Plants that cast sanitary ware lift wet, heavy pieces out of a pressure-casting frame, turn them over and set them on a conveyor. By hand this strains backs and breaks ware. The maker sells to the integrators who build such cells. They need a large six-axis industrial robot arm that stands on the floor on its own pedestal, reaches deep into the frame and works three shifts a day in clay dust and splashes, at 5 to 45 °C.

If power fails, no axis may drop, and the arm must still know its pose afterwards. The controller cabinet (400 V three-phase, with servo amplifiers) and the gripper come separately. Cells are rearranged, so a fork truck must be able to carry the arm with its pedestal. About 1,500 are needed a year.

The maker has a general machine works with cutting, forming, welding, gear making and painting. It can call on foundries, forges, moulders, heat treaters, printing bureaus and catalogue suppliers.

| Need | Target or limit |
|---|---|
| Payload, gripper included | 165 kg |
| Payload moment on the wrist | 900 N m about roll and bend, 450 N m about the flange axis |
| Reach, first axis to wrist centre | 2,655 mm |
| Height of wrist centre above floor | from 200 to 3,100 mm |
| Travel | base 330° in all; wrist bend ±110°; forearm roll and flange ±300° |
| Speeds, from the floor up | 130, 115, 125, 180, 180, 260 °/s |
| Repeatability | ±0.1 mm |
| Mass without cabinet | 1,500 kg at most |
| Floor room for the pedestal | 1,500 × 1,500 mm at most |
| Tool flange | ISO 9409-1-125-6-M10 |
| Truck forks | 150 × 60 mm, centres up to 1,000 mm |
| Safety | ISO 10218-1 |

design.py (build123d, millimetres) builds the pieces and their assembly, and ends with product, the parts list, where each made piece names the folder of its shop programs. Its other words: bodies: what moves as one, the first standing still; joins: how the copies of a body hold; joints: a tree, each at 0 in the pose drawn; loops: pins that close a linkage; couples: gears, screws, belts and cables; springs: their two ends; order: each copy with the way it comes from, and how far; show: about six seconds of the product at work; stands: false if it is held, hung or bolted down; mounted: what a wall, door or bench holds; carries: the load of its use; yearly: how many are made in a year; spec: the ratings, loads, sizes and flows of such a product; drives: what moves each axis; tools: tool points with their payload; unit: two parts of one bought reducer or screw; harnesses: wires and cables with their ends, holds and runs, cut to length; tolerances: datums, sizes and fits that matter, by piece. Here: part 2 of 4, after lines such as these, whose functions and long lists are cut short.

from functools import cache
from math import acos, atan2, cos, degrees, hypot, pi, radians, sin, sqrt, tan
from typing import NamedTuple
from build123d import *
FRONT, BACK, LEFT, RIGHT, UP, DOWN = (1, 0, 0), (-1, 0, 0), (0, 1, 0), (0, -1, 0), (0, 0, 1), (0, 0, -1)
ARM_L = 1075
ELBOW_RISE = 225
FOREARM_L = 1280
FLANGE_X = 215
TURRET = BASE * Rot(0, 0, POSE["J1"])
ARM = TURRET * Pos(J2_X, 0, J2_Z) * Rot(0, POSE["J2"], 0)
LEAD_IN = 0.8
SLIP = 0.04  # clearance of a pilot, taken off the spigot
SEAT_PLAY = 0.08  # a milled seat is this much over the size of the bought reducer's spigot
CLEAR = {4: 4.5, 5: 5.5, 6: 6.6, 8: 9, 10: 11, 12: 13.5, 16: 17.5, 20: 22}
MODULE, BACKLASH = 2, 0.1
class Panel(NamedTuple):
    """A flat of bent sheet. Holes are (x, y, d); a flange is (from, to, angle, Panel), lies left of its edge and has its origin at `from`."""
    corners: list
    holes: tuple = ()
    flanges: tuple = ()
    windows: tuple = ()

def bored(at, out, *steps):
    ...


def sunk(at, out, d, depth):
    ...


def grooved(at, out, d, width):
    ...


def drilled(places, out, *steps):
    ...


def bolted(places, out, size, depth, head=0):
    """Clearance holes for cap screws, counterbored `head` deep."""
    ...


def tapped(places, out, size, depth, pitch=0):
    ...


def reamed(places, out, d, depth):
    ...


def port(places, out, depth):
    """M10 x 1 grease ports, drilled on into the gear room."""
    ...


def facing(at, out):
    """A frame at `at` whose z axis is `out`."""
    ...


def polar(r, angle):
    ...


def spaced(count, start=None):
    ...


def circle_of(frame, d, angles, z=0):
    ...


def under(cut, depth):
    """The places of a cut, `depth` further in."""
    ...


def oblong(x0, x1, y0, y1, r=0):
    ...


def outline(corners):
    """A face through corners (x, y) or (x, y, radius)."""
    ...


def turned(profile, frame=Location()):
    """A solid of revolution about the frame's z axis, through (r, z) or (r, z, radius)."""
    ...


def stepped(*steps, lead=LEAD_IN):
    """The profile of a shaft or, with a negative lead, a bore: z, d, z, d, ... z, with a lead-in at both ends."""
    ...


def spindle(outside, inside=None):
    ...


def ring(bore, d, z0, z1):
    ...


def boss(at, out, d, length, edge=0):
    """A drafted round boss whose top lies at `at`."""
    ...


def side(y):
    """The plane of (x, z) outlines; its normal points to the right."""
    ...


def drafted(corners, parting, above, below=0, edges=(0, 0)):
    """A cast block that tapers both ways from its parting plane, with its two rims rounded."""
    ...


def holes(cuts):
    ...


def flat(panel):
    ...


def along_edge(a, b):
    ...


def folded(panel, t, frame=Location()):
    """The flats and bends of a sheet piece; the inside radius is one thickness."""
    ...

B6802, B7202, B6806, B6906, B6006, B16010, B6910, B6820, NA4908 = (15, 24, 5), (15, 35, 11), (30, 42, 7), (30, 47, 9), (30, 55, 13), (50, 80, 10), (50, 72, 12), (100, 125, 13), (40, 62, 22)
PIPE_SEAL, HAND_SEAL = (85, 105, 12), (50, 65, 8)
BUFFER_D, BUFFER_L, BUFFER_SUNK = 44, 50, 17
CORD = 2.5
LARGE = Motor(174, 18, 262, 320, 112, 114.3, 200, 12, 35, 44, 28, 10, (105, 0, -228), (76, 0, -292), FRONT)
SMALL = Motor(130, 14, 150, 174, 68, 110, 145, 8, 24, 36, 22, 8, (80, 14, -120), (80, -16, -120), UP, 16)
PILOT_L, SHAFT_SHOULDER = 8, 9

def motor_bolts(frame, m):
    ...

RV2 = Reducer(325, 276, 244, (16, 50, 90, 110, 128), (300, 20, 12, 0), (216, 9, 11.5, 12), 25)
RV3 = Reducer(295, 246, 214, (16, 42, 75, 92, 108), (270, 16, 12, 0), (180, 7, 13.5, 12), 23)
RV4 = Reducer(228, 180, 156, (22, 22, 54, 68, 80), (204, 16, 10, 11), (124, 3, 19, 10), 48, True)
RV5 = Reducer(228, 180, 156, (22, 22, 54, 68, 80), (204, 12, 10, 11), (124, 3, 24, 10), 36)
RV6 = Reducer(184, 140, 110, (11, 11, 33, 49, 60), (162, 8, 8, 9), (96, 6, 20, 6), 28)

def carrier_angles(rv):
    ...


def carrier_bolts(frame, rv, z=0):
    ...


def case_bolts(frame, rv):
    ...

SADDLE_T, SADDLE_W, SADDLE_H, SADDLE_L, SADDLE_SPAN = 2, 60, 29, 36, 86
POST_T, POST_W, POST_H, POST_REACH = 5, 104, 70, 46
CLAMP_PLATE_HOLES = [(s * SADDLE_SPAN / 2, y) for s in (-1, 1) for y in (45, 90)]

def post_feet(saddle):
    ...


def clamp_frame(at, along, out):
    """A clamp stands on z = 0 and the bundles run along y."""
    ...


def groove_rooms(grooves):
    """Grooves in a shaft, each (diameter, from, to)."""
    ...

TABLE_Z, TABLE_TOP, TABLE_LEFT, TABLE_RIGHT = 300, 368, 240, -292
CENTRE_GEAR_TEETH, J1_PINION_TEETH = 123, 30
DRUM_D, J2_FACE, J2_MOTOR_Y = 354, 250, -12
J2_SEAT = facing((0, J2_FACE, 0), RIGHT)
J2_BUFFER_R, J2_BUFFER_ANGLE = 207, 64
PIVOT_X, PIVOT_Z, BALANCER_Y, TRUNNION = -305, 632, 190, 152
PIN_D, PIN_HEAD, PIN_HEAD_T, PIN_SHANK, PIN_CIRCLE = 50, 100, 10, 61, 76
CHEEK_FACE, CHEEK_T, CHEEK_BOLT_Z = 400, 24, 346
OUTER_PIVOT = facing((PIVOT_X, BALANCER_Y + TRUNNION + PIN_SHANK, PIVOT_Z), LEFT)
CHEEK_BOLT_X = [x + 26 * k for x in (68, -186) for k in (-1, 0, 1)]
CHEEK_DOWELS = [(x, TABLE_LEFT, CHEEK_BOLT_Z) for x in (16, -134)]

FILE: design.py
GUARD_T, GUARD_FIXINGS = 3, [(36, 432), (78, 430)]
GUARD_EDGE = ((160, 513), (27, 474))
GUARD_TOP = along_edge(*GUARD_EDGE)[1]
GUARD = Panel([(18, 420, 6), (134, 390, 6), (184, 418, 6), *GUARD_EDGE], [(x, z, CLEAR[8]) for x, z in GUARD_FIXINGS],
              [(GUARD_EDGE[1], GUARD_EDGE[0], 90, Panel([(0, 0), (GUARD_TOP, 0), (GUARD_TOP - 14, 54, 6), (0, 54, 6)]))])
GUARD_PLACE = Location(side(CHEEK_FACE + GUARD_T))
CHEEK_CLAMP = clamp_frame((134, CHEEK_FACE - CHEEK_T, 447), (cos(radians(30)), 0, sin(radians(30))), RIGHT)
CHEEK_BOLTS = bolted([(x, CHEEK_FACE, CHEEK_BOLT_Z) for x in CHEEK_BOLT_X], LEFT, 12, CHEEK_FACE - TABLE_LEFT, 20)
CHEEK_CUTS = [
    CHEEK_BOLTS,
    bored(tuple(OUTER_PIVOT.position), LEFT, (PIN_D, PIN_SHANK - 2)),
    tapped(circle_of(OUTER_PIVOT, PIN_CIRCLE, spaced(4)), LEFT, 6, 15),
    tapped([(x, CHEEK_FACE, z) for x, z in GUARD_FIXINGS], LEFT, 8, 16),
    tapped([(x, CHEEK_FACE + 3, z) for x, z in ((-92, 449), (-148, 449), (-222, 469), (-222, 510))], LEFT, 10, 15),
    reamed(CHEEK_DOWELS, RIGHT, 16, 16),
    tapped(circle_of(CHEEK_CLAMP, SADDLE_SPAN, (0, 180)), RIGHT, 5, 10),
]


def cheek_casting():
    with BuildPart() as cheek:
        add(drafted([(-242, 324, 6), (128, 324, 6), (130, 392), (156, 396, 6), (176, 416, 6), (124, 499, 6), (94, 488, 6), (70, 453, 20), (-70, 468, 170), (-290, 662), (-338, 600), (-242, 446, 30)], side(CHEEK_FACE), CHEEK_T))
        foot = [(-241, 325, 8), (127, 325, 8), (127, 368, 8), (0, 368, 8), (0, 343, 8), (-118, 343, 8), (-118, 368, 8), (-220, 368, 10), (-220, 440, 6), (-241, 440, 6)]
        add(drafted(foot, side(CHEEK_FACE - 1), CHEEK_FACE - TABLE_LEFT - 1))
        add(drafted([(-238, 430), (-205, 430), (-290, 620), (-334, 600)], side(CHEEK_FACE), 51))
        add(turned([(0, 0), (53, 0), (54, -3), (52, 4 - PIN_SHANK, 4), (0, 4 - PIN_SHANK)], OUTER_PIVOT))
        extrude([side(CHEEK_FACE) * outline(pad) for pad in (oblong(-163, -77, 432, 466, 5), oblong(-237, -207, 454, 525, 5))], -3)
    return cheek.part


def make_cheek():
    with BuildPart() as cheek:
        add(cheek_casting())
        add(holes(CHEEK_CUTS), mode=Mode.SUBTRACT)
    return cheek.part


def make_cable_guard():
    with BuildPart() as guard:
        add(folded(GUARD, GUARD_T))
    return guard.part


# ---------------------------------------------------------------- lower arm
ARM_PARTING, ARM_FACE, ARM_WALL = 262, 320, 11
ARM_ROWS = [  # along the arm: back, front, inner face
    (0, -110, 164, 219), (165, -84, 186, 219), (255, -60, 193, 170), (387, -50, 198, 122), (620, -48, 194, 136),
    (729, -52, 190, 160), (859, -78, 184, 208), (920, -102, 180, 230), (1075, -166, 160, 231)]
J2_HUB_D, J2_HUB_IN, J2_BOLT_FACE = 340, 216, 282
J3_HUB_D, J3_HUB_IN, J3_BOLT_FACE, J3_FACE = 330, 228, 290, 255
J3_SEAT = facing((0, J3_FACE, 0), RIGHT)
J3_CARRIER = Pos(0, 0, ARM_L) * J3_SEAT
ROD_PIN_X, ROD_PIN_Z, ARM_PAD = -214, -20, 325
ROD_PIN = facing((ROD_PIN_X, ARM_PAD, ROD_PIN_Z), LEFT)
CORE_HOLES, CORE_HOLE_D = [(88, 335), (58, 805)], 62
ARM_PLATE_AT, ARM_PLATE_W, ARM_PLATE_L, ARM_PLATE_T = (72, 354, 576), 152, 236, 4
ARM_PLATE = Panel(oblong(-ARM_PLATE_W / 2, ARM_PLATE_W / 2, -ARM_PLATE_L / 2, ARM_PLATE_L / 2, 14), [(sx * 60, sy * 95, CLEAR[8]) for sx in (-1, 1) for sy in (-1, 1)])
ARM_PLATE_THREADS = tapped([tuple((facing(ARM_PLATE_AT, LEFT) * Pos(x, y)).position) for x, y, _ in ARM_PLATE.holes], LEFT, 8, 15)
CLAMP_PLATES = [clamp_frame((24, ARM_PAD, 195), UP, LEFT), clamp_frame((78, ARM_PAD, 955), DOWN, LEFT)]
ARM_BOSSES = [(164, ARM_PAD, 250), (164, ARM_PAD, 357)]
ARM_BUFFERS = [(polar(J2_BUFFER_R, J2_BUFFER_ANGLE)[0], 168, polar(J2_BUFFER_R, J2_BUFFER_ANGLE)[1]), (polar(200, -75)[0], 204, ARM_L + polar(200, -75)[1])]
J2_BOLTS = bolted(carrier_bolts(J2_SEAT, RV2, J2_FACE - J2_BOLT_FACE), LEFT, 12, J2_BOLT_FACE - J2_FACE)
J3_BOLTS = bolted(carrier_bolts(J3_CARRIER, RV3, J3_FACE - J3_BOLT_FACE), LEFT, 12, J3_BOLT_FACE - J3_FACE)
ARM_PORTS = [port([(0, J2_BOLT_FACE, 74)], LEFT, 34), port([(0, J3_BOLT_FACE, ARM_L + 57)], LEFT, 37)]
ARM_CUTS = [
    bored((0, J2_HUB_IN, 0), RIGHT, (RV2.spigot + 6, 20), (RV2.carrier + SEAT_PLAY, J2_FACE - J2_HUB_IN)),
    bored((0, J3_HUB_IN, ARM_L), RIGHT, (RV3.spigot + 6, 13), (RV3.carrier + SEAT_PLAY, J3_FACE - J3_HUB_IN)),
    *[tapped([at], RIGHT, 16, 38) for at in ARM_BUFFERS],
    sunk((0, J2_BOLT_FACE + 4, 0), LEFT, 244, 4),
    sunk((0, J3_BOLT_FACE + 4, ARM_L), LEFT, 208, 4),
    bored(tuple(ROD_PIN.position), LEFT, (PIN_D, ARM_PAD - J2_HUB_IN)),
    J2_BOLTS, J3_BOLTS, *ARM_PORTS, ARM_PLATE_THREADS,
    tapped(circle_of(ROD_PIN, PIN_CIRCLE, spaced(4)), LEFT, 6, 15),
    tapped([tuple((plate * Pos(*at)).position) for plate in CLAMP_PLATES for at in CLAMP_PLATE_HOLES], LEFT, 8, 11),
    tapped(ARM_BOSSES, LEFT, 10, 15),
]


def arm_row(z):
    """Back, front and inner face at z, eased over 80 mm."""
    def straight(s):
        s = min(max(s, 0), ARM_L)
        a, b = next(pair for pair in zip(ARM_ROWS, ARM_ROWS[1:]) if s <= pair[1][0])
        return [p + (q - p) * (s - a[0]) / (b[0] - a[0]) for p, q in zip(a[1:], b[1:])]
    return [sum(values) / 5 for values in zip(*[straight(z + step) for step in (-40, -20, 0, 20, 40)])]


def arm_beam(z0, z1, wall=0):
    sections = []
    for k in range(21):
        z = z0 + (z1 - z0) * k / 20
        back, front, inner = arm_row(z)
        back, front, inner, face = back + wall, front - wall, inner + 1.1 * wall, ARM_FACE - wall
        lean = 0.05 * (ARM_PARTING - inner)
        corners = [(back, ARM_PARTING), (back + lean, inner, 26 - wall), (front - lean, inner, 26 - wall), (front, ARM_PARTING), (front - 2, face, 24 - wall), (back + 4, face, 40 - wall)]
        sections.append(Pos(0, 0, z) * outline(corners).outer_wire())
    return Solid.make_loft(sections)


def hub_reliefs(wall=0):
    """The beam stands back from the machined faces of its hubs."""
    return [turned([(0, face + 1.5 + wall), (d / 2 + 4 + wall / 2, face + 1.5 + wall), (d / 2 + 50 + wall, face - 60), (0, face - 60)], facing((0, 0, z), LEFT))
            for z, d, face in ((0, J2_HUB_D, J2_HUB_IN), (ARM_L, J3_HUB_D, J3_HUB_IN))]


def lower_arm_casting():
    with BuildPart() as arm:
        add(arm_beam(0, ARM_L))
        add(hub_reliefs(), mode=Mode.SUBTRACT)
        add(turned([(0, J2_HUB_IN), (J2_HUB_D / 2 - 2, J2_HUB_IN, 6), (J2_HUB_D / 2, ARM_PARTING), (J2_HUB_D / 2 - 4, ARM_FACE + 2, 16), (0, ARM_FACE + 2)], facing((0, 0, 0), LEFT) * Rot(0, 0, 90)))
        add(turned([(0, J3_HUB_IN), (J3_HUB_D / 2 - 1, J3_HUB_IN, 5), (J3_HUB_D / 2, ARM_PARTING), (J3_HUB_D / 2 - 14, ARM_FACE + 2, 24), (0, ARM_FACE + 2)], facing((0, 0, ARM_L), LEFT) * Rot(0, 0, -90)))
        add(drafted([(-30, 250), (-290, -34, 54), (-80, -142), (20, 0)], side(ARM_PARTING), ARM_PARTING - J2_HUB_IN - 1, ARM_FACE - 2 - ARM_PARTING, (5, 8)))
        add(boss(tuple(ROD_PIN.position), LEFT, PIN_HEAD, ARM_PAD - ARM_PARTING))
        add([boss(at, LEFT, 24, 50) for at in ARM_PLATE_THREADS.places] + [boss(at, LEFT, 30, 20) for at in ARM_BOSSES] + [boss(at, RIGHT, BUFFER_D, 50) for at in ARM_BUFFERS])
        fillet(arm.edges(Select.NEW), 5)
        for plate in CLAMP_PLATES:
            add(plate * drafted(oblong(-POST_W / 2 - 2, POST_W / 2 + 2, 28, 104, 8), Plane.XY.offset(-17), 17))
            fillet(arm.edges(Select.NEW), 4)
        for z, d, floor in ((0, 246, J2_BOLT_FACE), (ARM_L, 210, J3_BOLT_FACE)):
            add(turned([(0, floor + 3), (d / 2, floor + 3), (d / 2 + 9, ARM_PAD), (0, ARM_PAD)], facing((0, 0, z), LEFT)), mode=Mode.SUBTRACT)
    return arm.part


def lower_arm_room():
    with BuildPart() as room:
        add(arm_beam(95, 1000, ARM_WALL))
        add(hub_reliefs(ARM_WALL), mode=Mode.SUBTRACT)
        add([facing((0, 0, z), LEFT) * ring(0, rv.spigot + 6 + 2 * ARM_WALL, 0, ARM_FACE) for z, rv in ((0, RV2), (ARM_L, RV3))], mode=Mode.SUBTRACT)
        add(facing(ARM_BUFFERS[1], LEFT) * turned([(0, 0), (20, 0), (15, ARM_PARTING - ARM_BUFFERS[1][1]), (17, 120), (0, 120)]), mode=Mode.SUBTRACT)  # a pillar ties the J3 buffer to both walls
        add([facing((x, 0, z), LEFT) * turned([(0, 100), (CORE_HOLE_D / 2 - 3, 100), (CORE_HOLE_D / 2 + 1, ARM_PARTING), (CORE_HOLE_D / 2 - 1, 350), (0, 350)]) for x, z in CORE_HOLES])
    return room.part


def lug_room():
    """The cored pocket between the J2 hub and the rod pin."""
    with BuildPart() as room:
        with BuildSketch(side(ARM_FACE - 22)):
            SlotArc(CenterArc((0, 0), 163, 148, 64), 22)
        extrude(amount=ARM_FACE - J2_HUB_IN - 12)
    return room.part


def make_lower_arm():
    with BuildPart() as arm:
        add(lower_arm_casting())
        add([lower_arm_room(), lug_room()], mode=Mode.SUBTRACT)
        add(holes(ARM_CUTS), mode=Mode.SUBTRACT)
    return arm.part


def make_arm_plate():
    with BuildPart() as plate:
        extrude(flat(ARM_PLATE), ARM_PLATE_T)
    return plate.part


# ---------------------------------------------------------------- balancer; x runs from its pivot to the rod pin
PIN_FROM_PIVOT = (TURRET.inverse() * ARM * Pos(ROD_PIN_X, 0, ROD_PIN_Z)).position - Vector(PIVOT_X, 0, PIVOT_Z)
BALANCER = TURRET * Pos(PIVOT_X, BALANCER_Y, PIVOT_Z) * Rot(0, -degrees(atan2(PIN_FROM_PIVOT.Z, PIN_FROM_PIVOT.X)), 0)
ROD = BALANCER * Pos(PIN_FROM_PIVOT.length, 0, 0)
ALONG_X = facing((0, 0, 0), FRONT)
CAN_D, CAN_BORE, CAN_REAR, CAN_FACE, HEAD_FACE, HEAD_W, HEAD_R = 284, 258, -206, 236, 312, 302, 92
SPRING_SEAT, BUSH_D, BUSH_L, ROD_D, ROD_THREAD = 290, 56, 110, 40, 24
ROD_PITCH, ROD_ROOT, ROD_RELIEF, ROD_THREADS = 2, 21, 4, (35, 27)
EYE_D, EYE_W, EYE_NECK, PLATE_FROM_PIN = 92, 40, 78, 555
LOCK_PIN_D, LOCK_PIN_X = 6, -58
THRUST_T, THRUST_PLAY, EYE_GROOVE = 2, 0.4, (65, 2.15)  # bronze washers at the pivots; DIN 472 62 x 2
SPRING_WIRE = "51CrV4, 1450 MPa"
SPRINGS = {"outer": (25, 242, 6.5, 540), "inner": (18, 176, 8.5, 540)}  # wire, outside, active coils, free length: 92 N/mm together
SPRING_FOOT = PIN_FROM_PIVOT.length - PLATE_FROM_PIN
HEAD_FIXINGS = [a + s * 12 for a in spaced(4) for s in (-1, 1)]
HEAD_BOLTS = bolted(circle_of(ALONG_X, 302, HEAD_FIXINGS, HEAD_FACE), FRONT, 12, HEAD_FACE - CAN_FACE + 3, 26)
BUSH_SEAT, CAN_BACK = facing((HEAD_FACE, 0, 0), FRONT), facing((CAN_REAR, 0, 0), BACK)
CAN_FEET = [(x, y, -CAN_D / 2 - 2) for x in (-62, 182) for y in (-92, 92)]
REAR_COVER_D, REAR_COVER_T, REAR_COVER_CIRCLE = 170, 4, 140
CAN_CUTS = [
    bored((CAN_FACE, 0, 0), FRONT, (CAN_BORE + 8, 8)),
    tapped(circle_of(ALONG_X, 302, HEAD_FIXINGS, CAN_FACE), FRONT, 12, 24),
    tapped(circle_of(CAN_BACK, REAR_COVER_CIRCLE, spaced(4)), BACK, 8, 22),
    *[bored((0, TRUNNION * out[1], 0), out, (NA4908[1], NA4908[2]), (54, 32)) for out in (LEFT, RIGHT)],
]
HEAD_CUTS = [HEAD_BOLTS, bored((HEAD_FACE, 0, 0), FRONT, (BUSH_D, 58)), tapped(circle_of(BUSH_SEAT, 74, spaced(4)), FRONT, 6, 13)]
EYE_THREAD_L = ROD_RELIEF + ROD_THREADS[1] + 2 * ROD_PITCH
EYE_CUTS = [bored((0, EYE_W / 2, 0), LEFT, (NA4908[1], (EYE_W + NA4908[2]) / 2), (56, EYE_W + 1)), grooved((0, NA4908[2] / 2 + EYE_GROOVE[1], 0), LEFT, *EYE_GROOVE),
            tapped([(-EYE_NECK, 0, 0)], BACK, ROD_THREAD, EYE_THREAD_L, ROD_PITCH), drilled([(LOCK_PIN_X, EYE_W / 2, 0)], LEFT, (LOCK_PIN_D, EYE_W + 1))]
ROD_PIN_HOLE = drilled([(ROD_THREAD / 2, 0, LOCK_PIN_X)], FRONT, (LOCK_PIN_D, ROD_THREAD + 1))
BUSH_OUTSIDE, BUSH_INSIDE = stepped(-BUSH_L, BUSH_D - SLIP, 0, 90, 10), stepped(-BUSH_L, ROD_D, 10, lead=-LEAD_IN)
BUSH_BOLTS = bolted(circle_of(Location(), 74, spaced(4), 10), UP, 6, 10)
ROD_OUTSIDE = stepped(-PLATE_FROM_PIN - 12 - ROD_RELIEF - ROD_THREADS[0], ROD_THREAD, -PLATE_FROM_PIN - 12 - ROD_RELIEF, ROD_ROOT, -PLATE_FROM_PIN - 12, 28 - SLIP, -PLATE_FROM_PIN,
                      ROD_D - 0.06, -EYE_NECK, ROD_ROOT, ROD_RELIEF - EYE_NECK, ROD_THREAD, ROD_RELIEF + ROD_THREADS[1] - EYE_NECK, lead=1.5)
HEAD_PILOT_D, HEAD_PILOT_L = CAN_BORE + 8 - 2 * SLIP, 6
PLATE_OUTSIDE, PLATE_INSIDE = stepped(-20, 246, 0, 138, 10), stepped(-20, 28, 0, ROD_D + 2, 10, lead=-LEAD_IN)
PIVOT_PIN_OUTSIDE = stepped(-PIN_SHANK - NA4908[2], NA4908[0], THRUST_T + THRUST_PLAY - PIN_SHANK, PIN_D - SLIP, 0, PIN_HEAD, PIN_HEAD_T)
ROD_JOURNAL = ARM_PAD - BALANCER_Y - NA4908[2] / 2
ROD_PIN_END = -ROD_JOURNAL - NA4908[2] - 6
ROD_PIN_OUTSIDE = stepped(ROD_PIN_END, NA4908[0], -ROD_JOURNAL, 47, 3 - ROD_JOURNAL, PIN_D - SLIP, 0, PIN_HEAD - 6, PIN_HEAD_T)
PIN_BOLTS = bolted(circle_of(Location(), PIN_CIRCLE, spaced(4), PIN_HEAD_T), UP, 6, PIN_HEAD_T, 6)
PIN_GREASE = [tapped([(0, 0, PIN_HEAD_T)], UP, 10, 8, 1), drilled([(0, 0, PIN_HEAD_T)], UP, (8, PIN_HEAD_T + PIN_SHANK + 15))]
PIN_CROSS_HOLE = drilled([(NA4908[0] / 2, 0, -PIN_SHANK - 11)], FRONT, (4, 19))
PIN_GROOVES = [(NA4908[0] - 2, -PIN_SHANK - 14, -PIN_SHANK - 8)]
ROD_PIN_GREASE = [tapped([(0, 0, ROD_PIN_END)], DOWN, 10, 8, 1), drilled([(0, 0, ROD_PIN_END)], DOWN, (8, 21))]
ROD_PIN_CROSS_HOLE = drilled([(NA4908[0] / 2, 0, -ROD_JOURNAL - 11)], FRONT, (4, 19))
ROD_PIN_GROOVES = [(37.5, -ROD_JOURNAL - NA4908[2] - 1.85, -ROD_JOURNAL - NA4908[2]), (NA4908[0] - 2, -ROD_JOURNAL - 14, -ROD_JOURNAL - 8)]  # DIN 471 40 x 1.75; grease


def head_outline(half=HEAD_W / 2, r=HEAD_R):
    return [(-half, 0), (5 - half, -half, r), (half - 5, -half, r), (half, 0), (half - 5, half, r), (5 - half, half, r)]


def balancer_housing_casting():
    r = CAN_D / 2
    with BuildPart() as can:
        add(turned([(0, CAN_REAR), (88, CAN_REAR), (r - 13, CAN_REAR + 7, 14), (r, CAN_REAR + 42, 40), (r, CAN_FACE - 1), (0, CAN_FACE - 1)], ALONG_X * Rot(0, 0, -90)))
        loft([Plane.YZ.offset(CAN_FACE - 46) * outline(head_outline(r - 14, r - 30)), *[Plane.YZ.offset(x) * outline(head_outline()) for x in (CAN_FACE - 28, CAN_FACE)]], ruled=True)
        fillet(can.edges(Select.NEW), 12)
        add([turned([(0, 100), (62, 100), (44, TRUNNION), (0, TRUNNION)], facing((0, 0, 0), out)) for out in (LEFT, RIGHT)])
        fillet(can.edges(Select.NEW), 10)
        add([boss(at, DOWN, 28, 90, 6) for at in CAN_FEET])
        fillet(can.edges(Select.NEW), 5)
    return can.part


def balancer_room():
    return turned([(0, CAN_REAR - 10), (42, CAN_REAR - 10), (42, CAN_REAR + 18), (95, CAN_REAR + 18), (CAN_BORE / 2, CAN_REAR + 27, 8), (CAN_BORE / 2, CAN_FACE + 10), (0, CAN_FACE + 10)], ALONG_X * Rot(0, 0, -90))


def make_balancer_housing():
    with BuildPart() as can:
        add(balancer_housing_casting())
        add(balancer_room(), mode=Mode.SUBTRACT)
        add(holes(CAN_CUTS), mode=Mode.SUBTRACT)
    return can.part


def balancer_head_casting():
    with BuildPart() as head:
        add(drafted(head_outline(), Plane.YZ.offset(CAN_FACE), HEAD_FACE - CAN_FACE - 3, edges=(14, 0)))
        add(boss((HEAD_FACE, 0, 0), FRONT, 96, 5))
        fillet(head.edges(Select.NEW), 2)
        add(ALONG_X * spindle(stepped(CAN_FACE - HEAD_PILOT_L, HEAD_PILOT_D, CAN_FACE + 2)))
        add(turned([(0, CAN_FACE - 7), (126, CAN_FACE - 7), (124.5, SPRING_SEAT, 3), (68, SPRING_SEAT), (66, SPRING_SEAT - 10), (44, SPRING_SEAT - 10, 4), (42, HEAD_FACE - 56), (0, HEAD_FACE - 56)], ALONG_X), mode=Mode.SUBTRACT)
    return head.part


def make_balancer_head():
    with BuildPart() as head:
        add(balancer_head_casting())
        add(holes(HEAD_CUTS), mode=Mode.SUBTRACT)
    return head.part


def make_balancer_cover():
    with BuildPart() as cover:
        with BuildSketch():
            Circle(REAR_COVER_D / 2)
            with PolarLocations(REAR_COVER_CIRCLE / 2, 4, 45):
                Circle(CLEAR[8] / 2, mode=Mode.SUBTRACT)
        extrude(amount=REAR_COVER_T)
    return cover.part


def rod_eye_casting():
    with BuildPart() as eye:
        add(turned([(0, -EYE_W / 2), (EYE_D / 2 - 1, -EYE_W / 2, 4), (EYE_D / 2, 0), (EYE_D / 2 - 1, EYE_W / 2), (0, EYE_W / 2)], facing((0, 0, 0), LEFT)))
        extrude(Plane.YZ.offset(-EYE_NECK) * outline([(0, -28), (19, -27, 6), (19, 27, 6), (0, 28), (-19, 27, 6), (-19, -27, 6)]), 50)
    return eye.part


def make_rod_eye():
    with BuildPart() as eye:
        add(rod_eye_casting())
        add(holes(EYE_CUTS), mode=Mode.SUBTRACT)
    return eye.part


def make_balancer_rod():
    with BuildPart() as rod:
        add(spindle(ROD_OUTSIDE))
        add(holes([ROD_PIN_HOLE]), mode=Mode.SUBTRACT)
    return rod.part


def make_spring_plate():
    with BuildPart() as plate:
        add(spindle(PLATE_OUTSIDE, PLATE_INSIDE))
    return plate.part


def make_guide_bush():
    with BuildPart() as bush:
        add(spindle(BUSH_OUTSIDE, BUSH_INSIDE))
        add(holes([BUSH_BOLTS]), mode=Mode.SUBTRACT)
    return bush.part


def coil(wire, d, *_):
    with BuildPart() as spring:
        add(ring(d - 2 * wire, d, 0, SPRING_SEAT - SPRING_FOOT))
    return spring.part


def make_outer_spring():
    return coil(*SPRINGS["outer"])


def make_inner_spring():
    return coil(*SPRINGS["inner"])


def make_pivot_pin():
    with BuildPart() as pin:
        add(spindle(PIVOT_PIN_OUTSIDE))
        add(holes([PIN_BOLTS, *PIN_GREASE, PIN_CROSS_HOLE]) + groove_rooms(PIN_GROOVES), mode=Mode.SUBTRACT)
    return pin.part


def make_rod_pin():
    with BuildPart() as pin:
        add(spindle(ROD_PIN_OUTSIDE))
        add(holes([PIN_BOLTS, *ROD_PIN_GREASE, ROD_PIN_CROSS_HOLE]) + groove_rooms(ROD_PIN_GROOVES), mode=Mode.SUBTRACT)
    return pin.part


# ---------------------------------------------------------------- elbow
ELBOW_DRUM_D, J3_MOTOR_Y = 332, 94
ELBOW_FACE = J3_FACE - RV3.levels[2]
ELBOW_PARTING = 112
WEB_IN, WEB_OUT, WEB_TOP, WEB_COVE, BRACE_IN = 104, 139, 220, 14, 72  # a web and a brace carry the gearbox on the drum
LUG_FROM, LUG_TO = (130, 143), 176  # the stop lugs stand on the web and tie it to the drum
RELIEF_AT, RELIEF_D, RELIEF_FROM, RELIEF_TO = polar(56, -38), 76, 174, 232  # the gear room bulges into the heavy place where the brace meets it
GEARBOX_REAR, GEARBOX_FRONT, GEARBOX_LEFT, GEARBOX_TOP, GEARBOX_BOTTOM = 145, 272, 143, 361, 94
MOTOR_PLATE_T, MOTOR_PLATE_W, BARREL_D = 31, 282, 124
SPIGOT_D, FOREARM_FLANGE_D, FOREARM_CIRCLE = 136, 218, 192
WRIST_TEETH = {"J4": (40, 60), "J5": (40, 60), "J6": (25, 40)}  # pinion, wheel
WRIST_MOTOR_BEARING = {"J4": 139, "J5": 41, "J6": 270}
PINION_ROOM = {"J4": 102, "J5": 80, "J6": 54}
WRIST_MOTOR_AT = {j: polar(MODULE * sum(WRIST_TEETH[j]) / 2, a) for j, a in WRIST_MOTOR_BEARING.items()}
DRIVE_AXIS = Pos(0, 0, ELBOW_RISE) * ALONG_X
WRIST_MOTOR = {j: DRIVE_AXIS * Pos(*WRIST_MOTOR_AT[j], GEARBOX_REAR) * Rot(0, 0, turn) for j, turn in (("J4", -90), ("J5", -90), ("J6", 180))}
J3_MOTOR = facing((0, J3_MOTOR_Y, 0), LEFT)
UNDER_CLAMP = clamp_frame((214, 20, GEARBOX_BOTTOM - POST_H), RIGHT, DOWN)
BRACKET_T, BRACKET_Z, BRACKET_FIXINGS = 5, 205, [(215, -25), (215, 25), (255, -25), (255, 25)]
HOOD_FIXINGS = [(163, y, GEARBOX_TOP) for y in (-104, 104)]
HOOD_SIDE_THREAD = tapped([(165, GEARBOX_LEFT, 296)], LEFT, 6, 10)
SHIELD_FIXINGS = [(x, z) for x in (-118, 128) for z in (-35, 35)]
STAY_FLATS, STAY_THREAD, STUD_L = 17, 10, 30  # the far end of the wrist motor cover rests on a hexagon stay
HOOD_STAYS = [(GEARBOX_REAR, -82, 114)]
WRIST_GEAR_VENT = circle_of(DRIVE_AXIS, 260, [WRIST_MOTOR_BEARING["J4"]], GEARBOX_REAR + PINION_ROOM["J4"] + 10)
ELBOW_PORTS = [port([(126, J3_MOTOR_Y, 0)], RIGHT, 38), port([(196, 0, GEARBOX_TOP)], UP, 76), tapped(WRIST_GEAR_VENT, FRONT, 10, 13, 1)]
ELBOW_CUTS = [
    bored((0, ELBOW_FACE, 0), LEFT, (RV3.spigot + SEAT_PLAY, 19)),
    tapped(case_bolts(J3_SEAT, RV3), LEFT, 12, 21),
    tapped([(x, GEARBOX_LEFT, BRACKET_Z + z) for x, z in BRACKET_FIXINGS], LEFT, 8, 14),
    bored((0, J3_MOTOR_Y, 0), RIGHT, (LARGE.pilot, PILOT_L + 2)),
    tapped(motor_bolts(J3_MOTOR, LARGE), RIGHT, 12, 21),
    tapped([(x, J3_MOTOR_Y, z) for x, z in SHIELD_FIXINGS], RIGHT, 6, 13),
    bored((GEARBOX_FRONT, 0, ELBOW_RISE), FRONT, (SPIGOT_D + 2.4 * CORD, 0.8 * CORD), (SPIGOT_D, 16)),
    tapped(circle_of(DRIVE_AXIS, FOREARM_CIRCLE, spaced(12), GEARBOX_FRONT), FRONT, 10, 18),
    reamed(circle_of(DRIVE_AXIS, FOREARM_CIRCLE, [0], GEARBOX_FRONT), FRONT, 8, 11),
    *[bored(tuple(motor.position), BACK, (SMALL.pilot, PILOT_L + 2)) for motor in WRIST_MOTOR.values()],
    tapped([at for motor in WRIST_MOTOR.values() for at in motor_bolts(motor, SMALL)], BACK, 8, 13),
    tapped([(x, y, GEARBOX_TOP) for x in (155.5, 222.5) for y in (-36, 36)], UP, 10, 15),
    tapped(HOOD_FIXINGS, UP, 6, 13),
    tapped(post_feet(UNDER_CLAMP), DOWN, 8, 15),
    tapped(HOOD_STAYS, BACK, STAY_THREAD, STUD_L / 2 + 3),
    HOOD_SIDE_THREAD, *ELBOW_PORTS,
]


def elbow_housing_casting():
    w = MOTOR_PLATE_W / 2
    with BuildPart() as elbow:
        add(turned([(0, J3_MOTOR_Y), (140, J3_MOTOR_Y), (ELBOW_DRUM_D / 2 - 3, J3_MOTOR_Y + 8, 6), (ELBOW_DRUM_D / 2, ELBOW_PARTING), (ELBOW_DRUM_D / 2 - 2, ELBOW_FACE), (0, ELBOW_FACE)], facing((0, 0, 0), LEFT) * Rot(0, 0, 90)))
        plate = [(-98, 96, 14), (w - 8, 96), (w - 8, 200), (w, 228), (w, GEARBOX_TOP, 20), (-w, GEARBOX_TOP, 20), (-w, 215, 30)]
        extrude(Plane.YZ.offset(GEARBOX_REAR + 4) * outline(plate), MOTOR_PLATE_T)
        extrude(Plane.YZ.offset(GEARBOX_REAR) * outline([(-95, 98, 12), (65, 98, 10), (65, 231), (w - 5, 231, 12), (w - 5, GEARBOX_TOP - 4, 17), (5 - w, GEARBOX_TOP - 4, 17), (5 - w, 231, 12), (-95, 231)]), 4)
        add(turned([(0, GEARBOX_REAR + 9), (124, GEARBOX_REAR + 9), (122, 205, 40), (FOREARM_FLANGE_D / 2 + 1, 250, 30), (FOREARM_FLANGE_D / 2, GEARBOX_FRONT), (0, GEARBOX_FRONT)], DRIVE_AXIS * Rot(0, 0, -50)))
        for j in ("J4", "J5"):
            add(turned([(0, 9), (BARREL_D / 2 + 2, 9), (BARREL_D / 2, PINION_ROOM[j] + 10, 16), (0, PINION_ROOM[j] + 10)], WRIST_MOTOR[j]))
        web = [(-40, 155), (70, WEB_TOP, 40), (256, WEB_TOP), (256, 170, 40), (226, 48, 60), (150, -50), (110, 100)]
        add(drafted(web, side(ELBOW_PARTING), ELBOW_PARTING - WEB_IN, WEB_OUT - ELBOW_PARTING, (5, 8)))
        add(drafted([(152, 200), (152, 30, 16), (196, 30, 16), (250, 164), (250, 200)], side(ELBOW_PARTING), ELBOW_PARTING - BRACE_IN, 0, (12, 0)))
        cove = [(-WEB_COVE - 2, 3), (-WEB_COVE - 2, 0), (0, 0, WEB_COVE), (0, -WEB_COVE - 2), (4, -WEB_COVE - 2), (4, 3)]
        extrude(Pos(GEARBOX_REAR + 4, WEB_IN, 98) * outline(cove), 116)
        extrude(side(GEARBOX_LEFT) * outline(oblong(200, 268, BRACKET_Z - 40, BRACKET_Z + 40, 10)), 50)
        extrude(Plane.XY.offset(GEARBOX_TOP) * outline(oblong(160, 236, -48, 48, 10)), -40)
        extrude(Plane.XY.offset(GEARBOX_BOTTOM) * outline(oblong(164, 262, -44, -8, 8)), 40)
        add(boss(HOOD_SIDE_THREAD.places[0], LEFT, 22, 12))
        lugs = [[polar(160, face), (*polar(222, face), 8), (*polar(222, back), 8), polar(160, root)] for face, back, root in ((14, 21, 36), (95, 88, 73))]
        add([drafted(lug, side(foot), 0, LUG_TO - foot) for lug, foot in zip(lugs, LUG_FROM)])
        extrude(side(LUG_FROM[1]) * (outline(lugs[1]) & outline(web)), LUG_FROM[1] - LUG_FROM[0], dir=RIGHT)
    return elbow.part


def elbow_rooms():
    """The cored gear rooms of J3 and of the wrist drive."""
    with BuildPart() as rooms:
        add(turned([(0, J3_MOTOR_Y - 10), (52, J3_MOTOR_Y - 10), (52, 130), (135, 130, 6), (135, 146), (119, 150), (119, ELBOW_FACE + 10), (0, ELBOW_FACE + 10)], facing((0, 0, 0), LEFT)))
        add(DRIVE_AXIS * spindle(stepped(GEARBOX_REAR + 8, 32, GEARBOX_REAR + 19, SPIGOT_D - 6, GEARBOX_FRONT + 10, lead=0)))
        add(turned([(0, RELIEF_FROM), (RELIEF_D / 2, RELIEF_FROM, 14), (RELIEF_D / 2, RELIEF_TO, 14), (0, RELIEF_TO)], DRIVE_AXIS * Pos(*RELIEF_AT)))
        for j, depth in PINION_ROOM.items():
            add(WRIST_MOTOR[j] * spindle(stepped(-10, SMALL.pilot - 8, 14, MODULE * WRIST_TEETH[j][0] + 21, depth, lead=0)))
    return rooms.part


def make_elbow_housing():
    with BuildPart() as elbow:
        add(elbow_housing_casting())
        add(elbow_rooms(), mode=Mode.SUBTRACT)
        add(holes(ELBOW_CUTS), mode=Mode.SUBTRACT)
    return elbow.part


BRACKET_END = GEARBOX_FRONT + 4
ELBOW_BRACKET = Panel([(200, -42, 6), (BRACKET_END - 10, -52), (BRACKET_END, -52), (BRACKET_END, 52), (BRACKET_END - 10, 52), (200, 42, 6)], [(x, z, CLEAR[8]) for x, z in BRACKET_FIXINGS],
                      [((BRACKET_END, 52), (BRACKET_END, -52), 90, Panel([(0, 0), (104, 0), (104, 126, 8), (0, 126, 8)]))])
BRACKET_PLACE = facing((0, GEARBOX_LEFT, BRACKET_Z), LEFT)
BRACKET_SEAT = clamp_frame((BRACKET_END + 2 * BRACKET_T, 0, 114), DOWN, FRONT)
BRACKET_THREADS = tapped([tuple((BRACKET_SEAT * Pos(s * SADDLE_SPAN / 2, 0, 0)).position) for s in (-1, 1)], FRONT, 5, BRACKET_T + 3)


def make_elbow_bracket():
    with BuildPart() as bracket:
        add(folded(ELBOW_BRACKET, BRACKET_T))
        add(holes([BRACKET_THREADS]), mode=Mode.SUBTRACT)
    return bracket.part


# ---------------------------------------------------------------- motor covers; the looms and the cooling air come in from below
HOOD_WALL, SHIELD_WALL, COVER_GAP = 4.5, 4, 3
HOOD_FRONT, HOOD_BACK, HOOD_W, HOOD_TOP, HOOD_HEM = 176, -36, 300, 368, 100
HOOD_R, HOOD_SEAT, HOOD_SHOULDER = 20, 8, 7
HOOD_FACETS = [  # a point, the bearing about x from the left, and the lean toward the back
    ((HOOD_FRONT, HOOD_W / 2, 0), 0, 1.3), ((HOOD_FRONT, 0, HOOD_TOP), 90, 2), ((HOOD_FRONT, -HOOD_W / 2, 0), 180, 1.3), ((HOOD_FRONT, 0, 48), 270, 2),
    ((HOOD_SHOULDER, 0, 362), 90, 41), ((HOOD_SHOULDER, -146, 0), 180, 38), ((14, -126, 342), 135, 11), ((HOOD_SHOULDER, -125, 341), 135, 38), ((HOOD_BACK, 0, 0), 0, 90)]
SHORT_STAY_L = GEARBOX_REAR - HOOD_BACK - HOOD_WALL
HOOD_BOLTS = [bolted([(x, y, z + HOOD_SEAT) for x, y, z in HOOD_FIXINGS], UP, 6, HOOD_SEAT),
              bolted(under(HOOD_SIDE_THREAD, -HOOD_SEAT), LEFT, 6, HOOD_SEAT),
              bolted([(HOOD_BACK, y, z) for _, y, z in HOOD_STAYS], BACK, STAY_THREAD, HOOD_WALL)]
SHIELD_L, SHIELD_REAR, SHIELD_FRONT, SHIELD_BOTTOM, SHIELD_TOP = 326, -104, 116, -160, 98
SHIELD_R, SHIELD_BEVEL, SHIELD_BEVEL_R, SHIELD_EDGE, SHIELD_FOOT_T = 62, 106, 110, 32, 8
SHIELD_BOLTS = bolted([(x, J3_MOTOR_Y - SHIELD_FOOT_T, z) for x, z in SHIELD_FIXINGS], RIGHT, 6, SHIELD_FOOT_T)


def hood_body(wall=0):
    """The outside of the wrist motor cover or, with a wall, its room."""
    with BuildPart() as body:
        with Locations((0, 0, ELBOW_RISE)):
            Box(2 * HOOD_W, 2 * HOOD_W, 2 * HOOD_W)
        for at, bearing, lean in HOOD_FACETS:
            across, back = polar(1, lean)
            split(bisect_by=Plane(at, z_dir=(-back, *polar(across, bearing))).offset(-HOOD_R), keep=Keep.BOTTOM)
        offset(amount=HOOD_R - wall)
        split(bisect_by=Plane.YZ.offset(HOOD_FRONT + wall), keep=Keep.BOTTOM)
    return body.solid()


def hood_pads():
    """The screws' seats run out to the rim."""
    pads = []
    for cut in HOOD_BOLTS[:2]:
        for at in cut.places:
            reach = HOOD_FRONT - at[0]
            pads.append(facing(at, cut.out) * Solid.extrude(outline([(-10, -10, 9), (reach, -10 - reach / 40), (reach, 10 + reach / 40), (-10, 10, 9)]), (0, 0, 1 - cut.steps[0][1])))
    return pads


def wrist_motor_cover_casting():
    with BuildPart() as hood:
        add([hood_body(), *hood_pads()])
    return hood.part

def hood_openings():
    """Where the cover stands off the J3 motor cover, the J3 drum, the stop lug and the equipment pad."""
    return [Solid.extrude(Plane.XY.offset(HOOD_HEM) * outline(oblong(-60, 200, -170, 170)), (0, 0, -70)),
            facing((0, 0, 0), LEFT) * ring(0, ELBOW_DRUM_D + 2 * COVER_GAP, J3_MOTOR_Y - COVER_GAP, 170),
            Solid.extrude(side(170) * outline([(-24, 150), (-24, 226, 8), (12, 226, 8), (55, 150)]), (0, -37, 0)),
            Solid.extrude(Plane.XY.offset(GEARBOX_TOP - 10) * outline(oblong(142, 200, -52, 52, 10)), (0, 0, 30))]


def make_wrist_motor_cover():
    with BuildPart() as hood:
        add(hood_body())
        add(hood_body(HOOD_WALL), mode=Mode.SUBTRACT)
        add(hood_pads())
        add(hood_openings() + holes(HOOD_BOLTS), mode=Mode.SUBTRACT)
    return hood.part


def stay_threads(length):
    return [tapped([(0, 0, z)], out, STAY_THREAD, STUD_L / 2 + 6)._replace(point=118) for z, out in ((0, DOWN), (length, UP))]


def make_short_stay():
    with BuildPart() as stay:
        with BuildSketch():
            RegularPolygon(STAY_FLATS / 2, 6, major_radius=False)
        extrude(amount=SHORT_STAY_L)
        add(holes(stay_threads(SHORT_STAY_L)), mode=Mode.SUBTRACT)
    return stay.part


def shield_body(wall=0):
    """The outside of the J3 motor cover or, with a wall, its room."""
    rear, front, bottom, top = SHIELD_REAR + wall, SHIELD_FRONT - wall, SHIELD_BOTTOM + wall, SHIELD_TOP - wall
    r, bevel, bevel_r = SHIELD_R - wall, SHIELD_BEVEL - wall * (2 - sqrt(2)), SHIELD_BEVEL_R - wall
    corners = [(rear, top, r), (rear, bottom + bevel, bevel_r), (rear + bevel, bottom, bevel_r), (front, bottom, r), (front, top, r)]
    return drafted(corners, side(J3_MOTOR_Y), SHIELD_L - wall, edges=(SHIELD_EDGE - wall, 0))


def j3_motor_cover_casting():
    with BuildPart() as shield:
        add(shield_body())
        add([drafted(oblong(*sorted((x + 11 * s, x - 24 * s)), z - 13, z + 13, 7), side(J3_MOTOR_Y), SHIELD_FOOT_T) for x, z in SHIELD_FIXINGS for s in [x / abs(x)]])
    return shield.part


def shield_openings():
    """For the motor's two plugs, for the corners of its flange, and under the wrist motor cover."""
    return [Solid.extrude(Plane.YZ.offset(80) * outline(oblong(-216, -108, -28, 28, 16)), (50, 0, 0)),
            *[Rot(0, a, 0) * Solid.extrude(Plane.YZ.offset(90) * outline(oblong(60, 120, -26, 26, 10)), (40, 0, 0)) for a in (135, 225)],
            Solid.extrude(Plane.XY.offset(72) * outline(oblong(-24, 140, -46, 120, 12)), (0, 0, 40))]


def make_j3_motor_cover():
    with BuildPart() as shield:
        add(j3_motor_cover_casting())
        add(shield_body(SHIELD_WALL), mode=Mode.SUBTRACT)
        add(shield_openings() + holes([SHIELD_BOLTS]), mode=Mode.SUBTRACT)
    return shield.part


# ---------------------------------------------------------------- forearm; x runs from J3 along its axis
TUBE_D, TUBE_W, FLARE_FROM, FLARE_TO = 156, 138, 905, 965
TUBE_BORES = (120, 126)  # the wall thins toward the wrist, which spares J3
J4_FACE = 1062
J4_SEAT = facing((J4_FACE, 0, 0), BACK)
NOSE_FACE = J4_FACE - RV4.levels[2]
REAR_BEARING_X, NOSE_BEARING_X = 260, 935
END_FLOAT = 0.5  # behind one bearing of the J4 and of the J5 shaft, as the warm forearm grows more than they do
MOUNT_X, MOUNT_Z = [422.5 + 170 * k for k in range(3)], 82
FOREARM_BOLTS = bolted(circle_of(ALONG_X, FOREARM_CIRCLE, spaced(12), GEARBOX_FRONT), BACK, 10, 21)
FOREARM_FLANGE_T, FOREARM_PILOT_D = 20, SPIGOT_D - 0.2
FOREARM_PORT = port([(985, 0, RV4.d / 2 + 2)], UP, 38)
FOREARM_CUTS = [
    bored((REAR_BEARING_X, 0, 0), BACK, (B6910[1], B6910[2]), (66, 32)),
    FOREARM_BOLTS,
    reamed(circle_of(ALONG_X, FOREARM_CIRCLE, [0], GEARBOX_FRONT), BACK, 8, 11),
    bored((NOSE_FACE, 0, 0), FRONT, (RV4.spigot + SEAT_PLAY, 16)),
    bored((NOSE_BEARING_X + 15, 0, 0), FRONT, (B6910[1], 15 + END_FLOAT), (66, 32)),
    tapped(case_bolts(J4_SEAT, RV4), FRONT, 10, 22),
    tapped([(x, y, MOUNT_Z) for x in MOUNT_X for y in (-22.5, 22.5)], UP, 10, 15),
    FOREARM_PORT,
]


def forearm_casting():
    r, flange = TUBE_D / 2, GEARBOX_FRONT + FOREARM_FLANGE_T
    with BuildPart() as forearm:
        add(turned([(0, REAR_BEARING_X), (FOREARM_PILOT_D / 2 - LEAD_IN, REAR_BEARING_X), (FOREARM_PILOT_D / 2, REAR_BEARING_X + LEAD_IN),
                    (FOREARM_PILOT_D / 2, GEARBOX_FRONT), (FOREARM_FLANGE_D / 2, GEARBOX_FRONT), (FOREARM_FLANGE_D / 2, flange),
                    (86, flange), (r, 345, 150), (r, FLARE_FROM, 50), (RV4.d / 2, FLARE_TO, 25), (RV4.d / 2, NOSE_FACE), (0, NOSE_FACE)], ALONG_X * Rot(0, 0, -90)))
        for s in (-1, 1):
            extrude(outline([(350, s * (r + 1)), (380, s * TUBE_W / 2, 60), (875, s * TUBE_W / 2, 60), (895, s * (r + 1))]), r, both=True, mode=Mode.SUBTRACT)
        with BuildSketch(Plane.XY.offset(MOUNT_Z)):
            with Locations([(x, 0) for x in MOUNT_X]):
                Ellipse(20, 38)
        extrude(amount=-20)
        fillet(forearm.edges(Select.NEW), 3)
        add(boss(FOREARM_PORT.places[0], UP, 22, 8))
    return forearm.part


def forearm_room():
    return turned([(0, 250), (30, 250), (30, 290), (TUBE_BORES[0] / 2, 310, 20), (TUBE_BORES[1] / 2, 900, 20), (30, 920), (30, NOSE_BEARING_X + 15), (48, NOSE_BEARING_X + 15),
                   (52, 926, 5), (72, 926, 5), (84, 952, 8), (85, NOSE_FACE + 10), (0, NOSE_FACE + 10)], ALONG_X)


def make_forearm():
    with BuildPart() as forearm:
        add(forearm_casting())
        add(forearm_room(), mode=Mode.SUBTRACT)
        add(holes(FOREARM_CUTS), mode=Mode.SUBTRACT)
    return forearm.part


# ---------------------------------------------------------------- wrist, about its centre
ALONG_Y = facing((0, 0, 0), LEFT)
J4_CARRIER = Pos(-FOREARM_L, 0, 0) * J4_SEAT
WRIST_REAR, WRIST_FLANGE_D, NECK_H, NECK_W = -236, 184, 92, 114
J5_FACE, J6_FACE = -134, 201
J5_SEAT, J6_SEAT = facing((0, J5_FACE, 0), LEFT), facing((J6_FACE, 0, 0), BACK)
WRIST_DRUM_FACE, HAND_FACE = J5_FACE + RV5.levels[2], J6_FACE - RV6.levels[2]
HEAD_SIDE, STUB_END, CROSS_BEARING_Y = 60, 80, 44
CROSS_BEARING_END = CROSS_BEARING_Y + 2 * B7202[2]  # each cross shaft runs in a pair, back to back
NECK_BEARINGS, RETAINER_D, RETAINER_T, RETAINER_CIRCLE = (-180, -85), 84, 3, 70
CROSS_TEETH = 50
LAY_X = MODULE * CROSS_TEETH
J5_HUB_Y, J6_HUB_X = -41, LAY_X + 24  # where a bearing begins on the hub of the mitre that drives each reducer
CHEEK_IN, CHEEK_OUT, GEAR_FLOOR = 62, 96, 80
CHEEK_ENDS = ((-76, 70, 66), (167, 76, 58))  # x, half the height, and the corners' radius
CHEEK_SLOPE = (CHEEK_ENDS[1][1] - CHEEK_ENDS[0][1]) / (CHEEK_ENDS[1][0] - CHEEK_ENDS[0][0])
DOME_ROWS = [(0, 0), (7, 1), (13, 6), (19, 17), (23, 32), (25, 52)]  # the gear cover: height, and how far it stands in from its rim
DOME_ROOM_ROWS = [(0, 14), (7, 20), (14, 31), (19, 50)]
GEAR_COVER_T = 5  # at the screws
COVER_FIXINGS = [(x, s * z) for x, z in ((-61, 34), (-4, 65), (56, 66.5), (116, 67.5), (159, 29)) for s in (-1, 1)]
COVER_BOLTS = bolted([(x, z, GEAR_COVER_T) for x, z in COVER_FIXINGS], UP, 5, GEAR_COVER_T, 1)
DRUM_POCKETS, DRUM_POCKET_R, DRUM_POCKET_FLOOR = ((-32, 32), (42, 140), (220, 318)), (62, 99), -45  # from and to, in degrees
NECK_POCKET_X, NECK_POCKET_DEPTH = -122, 6
YOKE_OUT, YOKE_IN, YOKE_PAD, YOKE_D = -153, -116, -108, 200
GASKET_T, GASKET_FITTED, GASKET_W = 1, 0.8, 13
YOKE_FIXINGS, YOKE_DOWELS = [(134, z) for z in (-39, -13, 13, 39)], [(155, YOKE_PAD, z) for z in (-16, 16)]
CLIP_GROOVE = (37, 1.6)
WRIST_SPOT = drilled([(-12, -28, -64)], LEFT, (16, 12), (9, 14))
WRIST_PORTS = [port([(-50, 0, NECK_H / 2)], UP, 12), tapped([(NECK_POCKET_X, 0, NECK_POCKET_DEPTH - NECK_H / 2)], DOWN, 10, 13, 1), port(under(WRIST_SPOT, 12), LEFT, 18)]
WRIST_CUTS = [
    bored((WRIST_REAR, 0, 0), BACK, (RV4.carrier + SEAT_PLAY, J4_FACE - FOREARM_L - WRIST_REAR), (90, NECK_BEARINGS[0] - WRIST_REAR), (B6006[1], NECK_BEARINGS[1] + B6006[2] - WRIST_REAR)),
    tapped(carrier_bolts(J4_CARRIER, RV4), BACK, 10, 20),
    tapped(circle_of(ALONG_X, RETAINER_CIRCLE, spaced(4), NECK_BEARINGS[0]), BACK, 5, 11),
    bored((0, WRIST_DRUM_FACE, 0), RIGHT, (RV5.spigot + SEAT_PLAY, 15), (152, 28), (B16010[1], J5_HUB_Y + 1 - WRIST_DRUM_FACE)),
    tapped(case_bolts(J5_SEAT, RV5), RIGHT, 10, 22),
    bored((0, STUB_END, 0), LEFT, (B7202[1], STUB_END - CROSS_BEARING_Y), (29, STUB_END - 38)),
    grooved((0, CROSS_BEARING_END + CLIP_GROOVE[1], 0), LEFT, *CLIP_GROOVE),
    WRIST_SPOT, *WRIST_PORTS,
]
HAND_CUTS = [
    bored((0, CHEEK_OUT, 0), LEFT, (108, CHEEK_OUT - GEAR_FLOOR)),
    bored((LAY_X, CHEEK_OUT, 0), LEFT, (108, CHEEK_OUT - GEAR_FLOOR), (B7202[1], CHEEK_OUT - CROSS_BEARING_Y), (29, CHEEK_OUT - 38)),
    grooved((LAY_X, CROSS_BEARING_END + CLIP_GROOVE[1], 0), LEFT, *CLIP_GROOVE),
    bored((0, GEAR_FLOOR, 0), LEFT, B16010[1:], (HAND_SEAL[1], GEAR_FLOOR - CHEEK_IN + 1)),
    tapped([(x, CHEEK_OUT, z) for x, z in COVER_FIXINGS], LEFT, 5, 11),
    bored((HAND_FACE, 0, 0), FRONT, (RV6.spigot + SEAT_PLAY, 17), (116, 30), (B6906[1], HAND_FACE + 1 - J6_HUB_X)),
    tapped(case_bolts(J6_SEAT, RV6), FRONT, 8, 20),
    tapped([(x, YOKE_PAD, z) for x, z in YOKE_FIXINGS], RIGHT, 12, 27),
    reamed(YOKE_DOWELS, RIGHT, 8, 11),
]
HAND_PORTS = [port([(147, 0, out[2] * RV6.d / 2)], out, 40)._replace(point=118) for out in (UP, DOWN)]
YOKE_BOLTS = bolted([(x, YOKE_OUT, z) for x, z in YOKE_FIXINGS], RIGHT, 12, YOKE_PAD - YOKE_OUT + 3, 13)
J5_BOLTS = bolted(carrier_bolts(J5_SEAT, RV5, YOKE_OUT - J5_FACE), RIGHT, 10, J5_FACE - YOKE_OUT + 3, 10)
YOKE_PORT = port([(0, YOKE_OUT, -0.3 * RV5.carrier)], RIGHT, 23)
YOKE_CUTS = [bored((0, YOKE_IN, 0), LEFT, (RV5.carrier + SEAT_PLAY, YOKE_IN - J5_FACE)), reamed(YOKE_DOWELS, LEFT, 8, 11), YOKE_BOLTS, J5_BOLTS, YOKE_PORT]
# ISO 9409-1-125-6-M10
TOOL_OUTSIDE, TOOL_INSIDE = stepped(J6_FACE - 8, 160, FLANGE_X), stepped(J6_FACE - 8, RV6.carrier, J6_FACE, 50, FLANGE_X - 8, 80, FLANGE_X, lead=-LEAD_IN)
J6_BOLTS = bolted(circle_of(Location(), RV6.carrier_bolts[0], carrier_angles(RV6), FLANGE_X), UP, 6, FLANGE_X - J6_FACE, 7)
TOOL_CUTS = [J6_BOLTS, tapped(circle_of(Location(), 125, spaced(6, 0), FLANGE_X), UP, 10, 26), reamed(circle_of(Location(), 125, [90], FLANGE_X), UP, 10, 12)]


def wrist_body_casting():
    h, w = NECK_H / 2, NECK_W / 2
    with BuildPart() as wrist:
        add(turned([(0, WRIST_REAR), (WRIST_FLANGE_D / 2, WRIST_REAR), (WRIST_FLANGE_D / 2, -194, 8), (62, -176, 20), (h - 2, -152), (0, -152)], ALONG_X))
        extrude(Plane.YZ * outline([(-w, 0), (1 - w, -h, 30), (w - 1, -h, 30), (w, 0), (w - 1, h, 30), (1 - w, h, 30)]), -190)
        fillet(wrist.edges(Select.NEW), 10)
        add(turned([(0, WRIST_DRUM_FACE), (RV5.d / 2, WRIST_DRUM_FACE), (RV5.d / 2, -51, 8), (102, -37, 6), (h + 1, -33, 8), (h + 1, HEAD_SIDE), (B16010[0] / 2, HEAD_SIDE),
                    (B16010[0] / 2, STUB_END - LEAD_IN), (B16010[0] / 2 - LEAD_IN, STUB_END), (0, STUB_END)], ALONG_Y))
        fillet(wrist.edges(Select.NEW), 5)
        pocket = drafted(oblong(NECK_POCKET_X - 19, NECK_POCKET_X + 19, -36, 36, 10), Plane.XY.offset(h + 2), 0, NECK_POCKET_DEPTH + 2, (0, 3))
        add([pocket, Rot(180, 0, 0) * pocket], mode=Mode.SUBTRACT)
    return wrist.part


def drum_pockets():
    """The cored pockets between the ribs on the back of the J5 drum; a boss stays round its grease port."""
    inner, outer = DRUM_POCKET_R
    x, _, z = WRIST_SPOT.places[0]
    with BuildPart() as pockets:
        with BuildSketch(side(DRUM_POCKET_FLOOR)):
            for start, end in DRUM_POCKETS:
                SlotArc(CenterArc((0, 0), (inner + outer) / 2, start + 12, end - start - 24), outer - inner)
            with Locations((x, z)):
                Ellipse(24, 14, rotation=degrees(atan2(z, x)) + 90, mode=Mode.SUBTRACT)
        extrude(amount=-14)
    return pockets.part


def wrist_room():
    with BuildPart() as room:
        add(ALONG_X * spindle(stepped(WRIST_REAR - 10, RV4.carrier - 6, -221, 84, -183, 48, -162, 60, -90, 48, -68, 78, -14, lead=0)))
        add(ALONG_Y * spindle(stepped(WRIST_DRUM_FACE - 10, RV5.spigot - 6, -68, 146, -55, B16010[1] - 6, J5_HUB_Y, 79, 40, lead=0)))
    return room.part


def make_wrist_body():
    with BuildPart() as wrist:
        add(wrist_body_casting())
        add([wrist_room(), drum_pockets()], mode=Mode.SUBTRACT)
        add(holes(WRIST_CUTS), mode=Mode.SUBTRACT)
    return wrist.part


def cheek_corners(inset=0):
    """The outline of the hand's gear cheek, which widens toward the J6 drum."""
    (rear, low, rear_r), (front, high, front_r) = CHEEK_ENDS
    rear, low, front, high = rear + inset, low - inset * (1 - CHEEK_SLOPE), front - inset, high - inset * (1 + CHEEK_SLOPE)
    return [(rear, -low, rear_r - inset), (front, -high, front_r - inset), (front, high, front_r - inset), (rear, low, rear_r - inset)]


def hand_housing_casting():
    with BuildPart() as hand:
        extrude(side(CHEEK_OUT) * outline(cheek_corners()), CHEEK_OUT - CHEEK_IN + 1)
        fillet(hand.faces().sort_by(Axis.Y)[0].edges(), 14)
        extrude(Plane.YZ * outline([(CHEEK_IN, 0), (CHEEK_IN + 2, 90), (50, 90), (50, -90), (CHEEK_IN + 2, -90)]), 200, both=True, mode=Mode.SUBTRACT)
        loft([side(y) * outline([(x - 2, 0), (x, -z, r), (164, -z, r), (166, 0), (164, z, r), (x, z, r)]) for y, x, z, r in ((16, 128, 88, 14), (CHEEK_IN + 14, 96, 72, 30))])
        add(turned([(0, 108), (36, 111), (RV6.d / 2, 128, 8), (RV6.d / 2, HAND_FACE), (0, HAND_FACE)], ALONG_X))
        add(turned([(0, -33), (31, -30, 10), (31, CHEEK_IN + 8), (0, CHEEK_IN + 8)], Pos(LAY_X, 0, 0) * ALONG_Y))
        extrude(side(YOKE_PAD) * outline([(118, 0), (120, -54, 10), (165, -54, 10), (167, 0), (165, 54, 10), (120, 54, 10)]), -60)
    return hand.part


def hand_room():
    with BuildPart() as room:
        add(ALONG_X * spindle(stepped(LAY_X, 48, J6_HUB_X, B6906[1] - 6, 141, 110, 154, RV6.spigot - 6, HAND_FACE + 10, lead=0)))
        add(turned([(0, -24.5), (24.5, -24.5, 5), (24.5, 40), (0, 40)], Pos(LAY_X, 0, 0) * ALONG_Y))
        extrude(side(CHEEK_OUT + 10) * outline(cheek_corners(GASKET_W + 3)), CHEEK_OUT + 7 - GEAR_FLOOR)
    return room.part


def make_hand_housing():
    with BuildPart() as hand:
        add(hand_housing_casting())
        add(hand_room(), mode=Mode.SUBTRACT)
        add(holes(HAND_CUTS + HAND_PORTS), mode=Mode.SUBTRACT)
    return hand.part


def yoke_casting():
    with BuildPart() as yoke:
        add(turned([(0, YOKE_OUT), (YOKE_D / 2 - 18, YOKE_OUT, 16), (YOKE_D / 2 - 1, J5_FACE + 2, 20), (YOKE_D / 2, YOKE_IN), (0, YOKE_IN)], ALONG_Y))
        add(drafted([(20, -78), (166, -56, 12), (166, 56, 12), (20, 78)], side(YOKE_IN), YOKE_IN - YOKE_OUT - 1, edges=(7, 0)))
        add(drafted(oblong(119, 164, -53, 53, 10), side(YOKE_IN), 0, YOKE_PAD - YOKE_IN))
        add(turned([(0, YOKE_OUT), (36, YOKE_OUT), (30, YOKE_OUT + 7), (0, YOKE_OUT + 7)], ALONG_Y), mode=Mode.SUBTRACT)
    return yoke.part


def make_yoke():
    with BuildPart() as yoke:
        add(yoke_casting())
        add(holes(YOKE_CUTS), mode=Mode.SUBTRACT)
    return yoke.part


def dome(rows):
    return Solid.make_loft([Pos(0, 0, height) * outline(cheek_corners(inset)).outer_wire() for height, inset in rows])


def gear_cover_casting():
    scallop = turned([(0, GEAR_COVER_T), (8, GEAR_COVER_T, 2), (11, 30), (0, 30)])
    with BuildPart() as cover:
        add(dome(DOME_ROWS))
        add([Pos(*at) * scallop for at in COVER_FIXINGS], mode=Mode.SUBTRACT)
    return cover.part


def make_gear_cover():
    with BuildPart() as cover:
        add(gear_cover_casting())
        add([dome(DOME_ROOM_ROWS), *holes([COVER_BOLTS])], mode=Mode.SUBTRACT)
    return cover.part


def make_cover_gasket():
    with BuildPart() as gasket:
        with BuildSketch():
            add(outline(cheek_corners()))
            add(outline(cheek_corners(GASKET_W)), mode=Mode.SUBTRACT)
            with Locations(COVER_FIXINGS):
                Circle(CLEAR[5] / 2, mode=Mode.SUBTRACT)
        extrude(amount=GASKET_T)
    return gasket.part


def make_bearing_retainer():
    with BuildPart() as retainer:
        with BuildSketch():
            Circle(RETAINER_D / 2)
            Circle(24, mode=Mode.SUBTRACT)
            with PolarLocations(RETAINER_CIRCLE / 2, 4, 45):
                Circle(CLEAR[5] / 2, mode=Mode.SUBTRACT)
        extrude(amount=RETAINER_T)
    return retainer.part


def make_tool_flange():
    with BuildPart() as flange:
        add(spindle(TOOL_OUTSIDE, TOOL_INSIDE))
        add(holes(TOOL_CUTS), mode=Mode.SUBTRACT)
    return flange.part


# ---------------------------------------------------------------- gears and shafts
# Bores and journals are ground after hardening; the flanks want a gear grinder, and stay as hobbed with 0.1 of backlash
class Gear(NamedTuple):
    teeth: int
    face: tuple
    outside: list
    inside: list
    shaft: int = 0  # keyed on this diameter


def tip_d(teeth):
    return MODULE * (teeth + 2)


def pinion(m, teeth, z0, z1, hub, floor):
    """A pinion on a motor's shaft, in the motor's frame; the end screw's washer bears at `floor`."""
    inside = (SHAFT_SHOULDER, m.shaft, floor, m.shaft + 9, z1) if floor < z1 else (SHAFT_SHOULDER, m.shaft, z1)
    return Gear(teeth, (z0, z1), stepped(SHAFT_SHOULDER, hub, z0, tip_d(teeth), z1), stepped(*inside, lead=-LEAD_IN), m.shaft)


def wheel(teeth, shaft, z0, z1, hub, end, play=SLIP):
    return Gear(teeth, (z0, z1), stepped(z0, tip_d(teeth), z1, hub, end), stepped(z0, shaft + play, end, lead=-0.5), shaft)


SHIM_T = 2
PINION_FLOOR = {"J1": 55, "J4": 86, "J5": 58, "J6": 38}
J1_PINION = pinion(LARGE, J1_PINION_TEETH, 45, 70, 50, PINION_FLOOR["J1"])
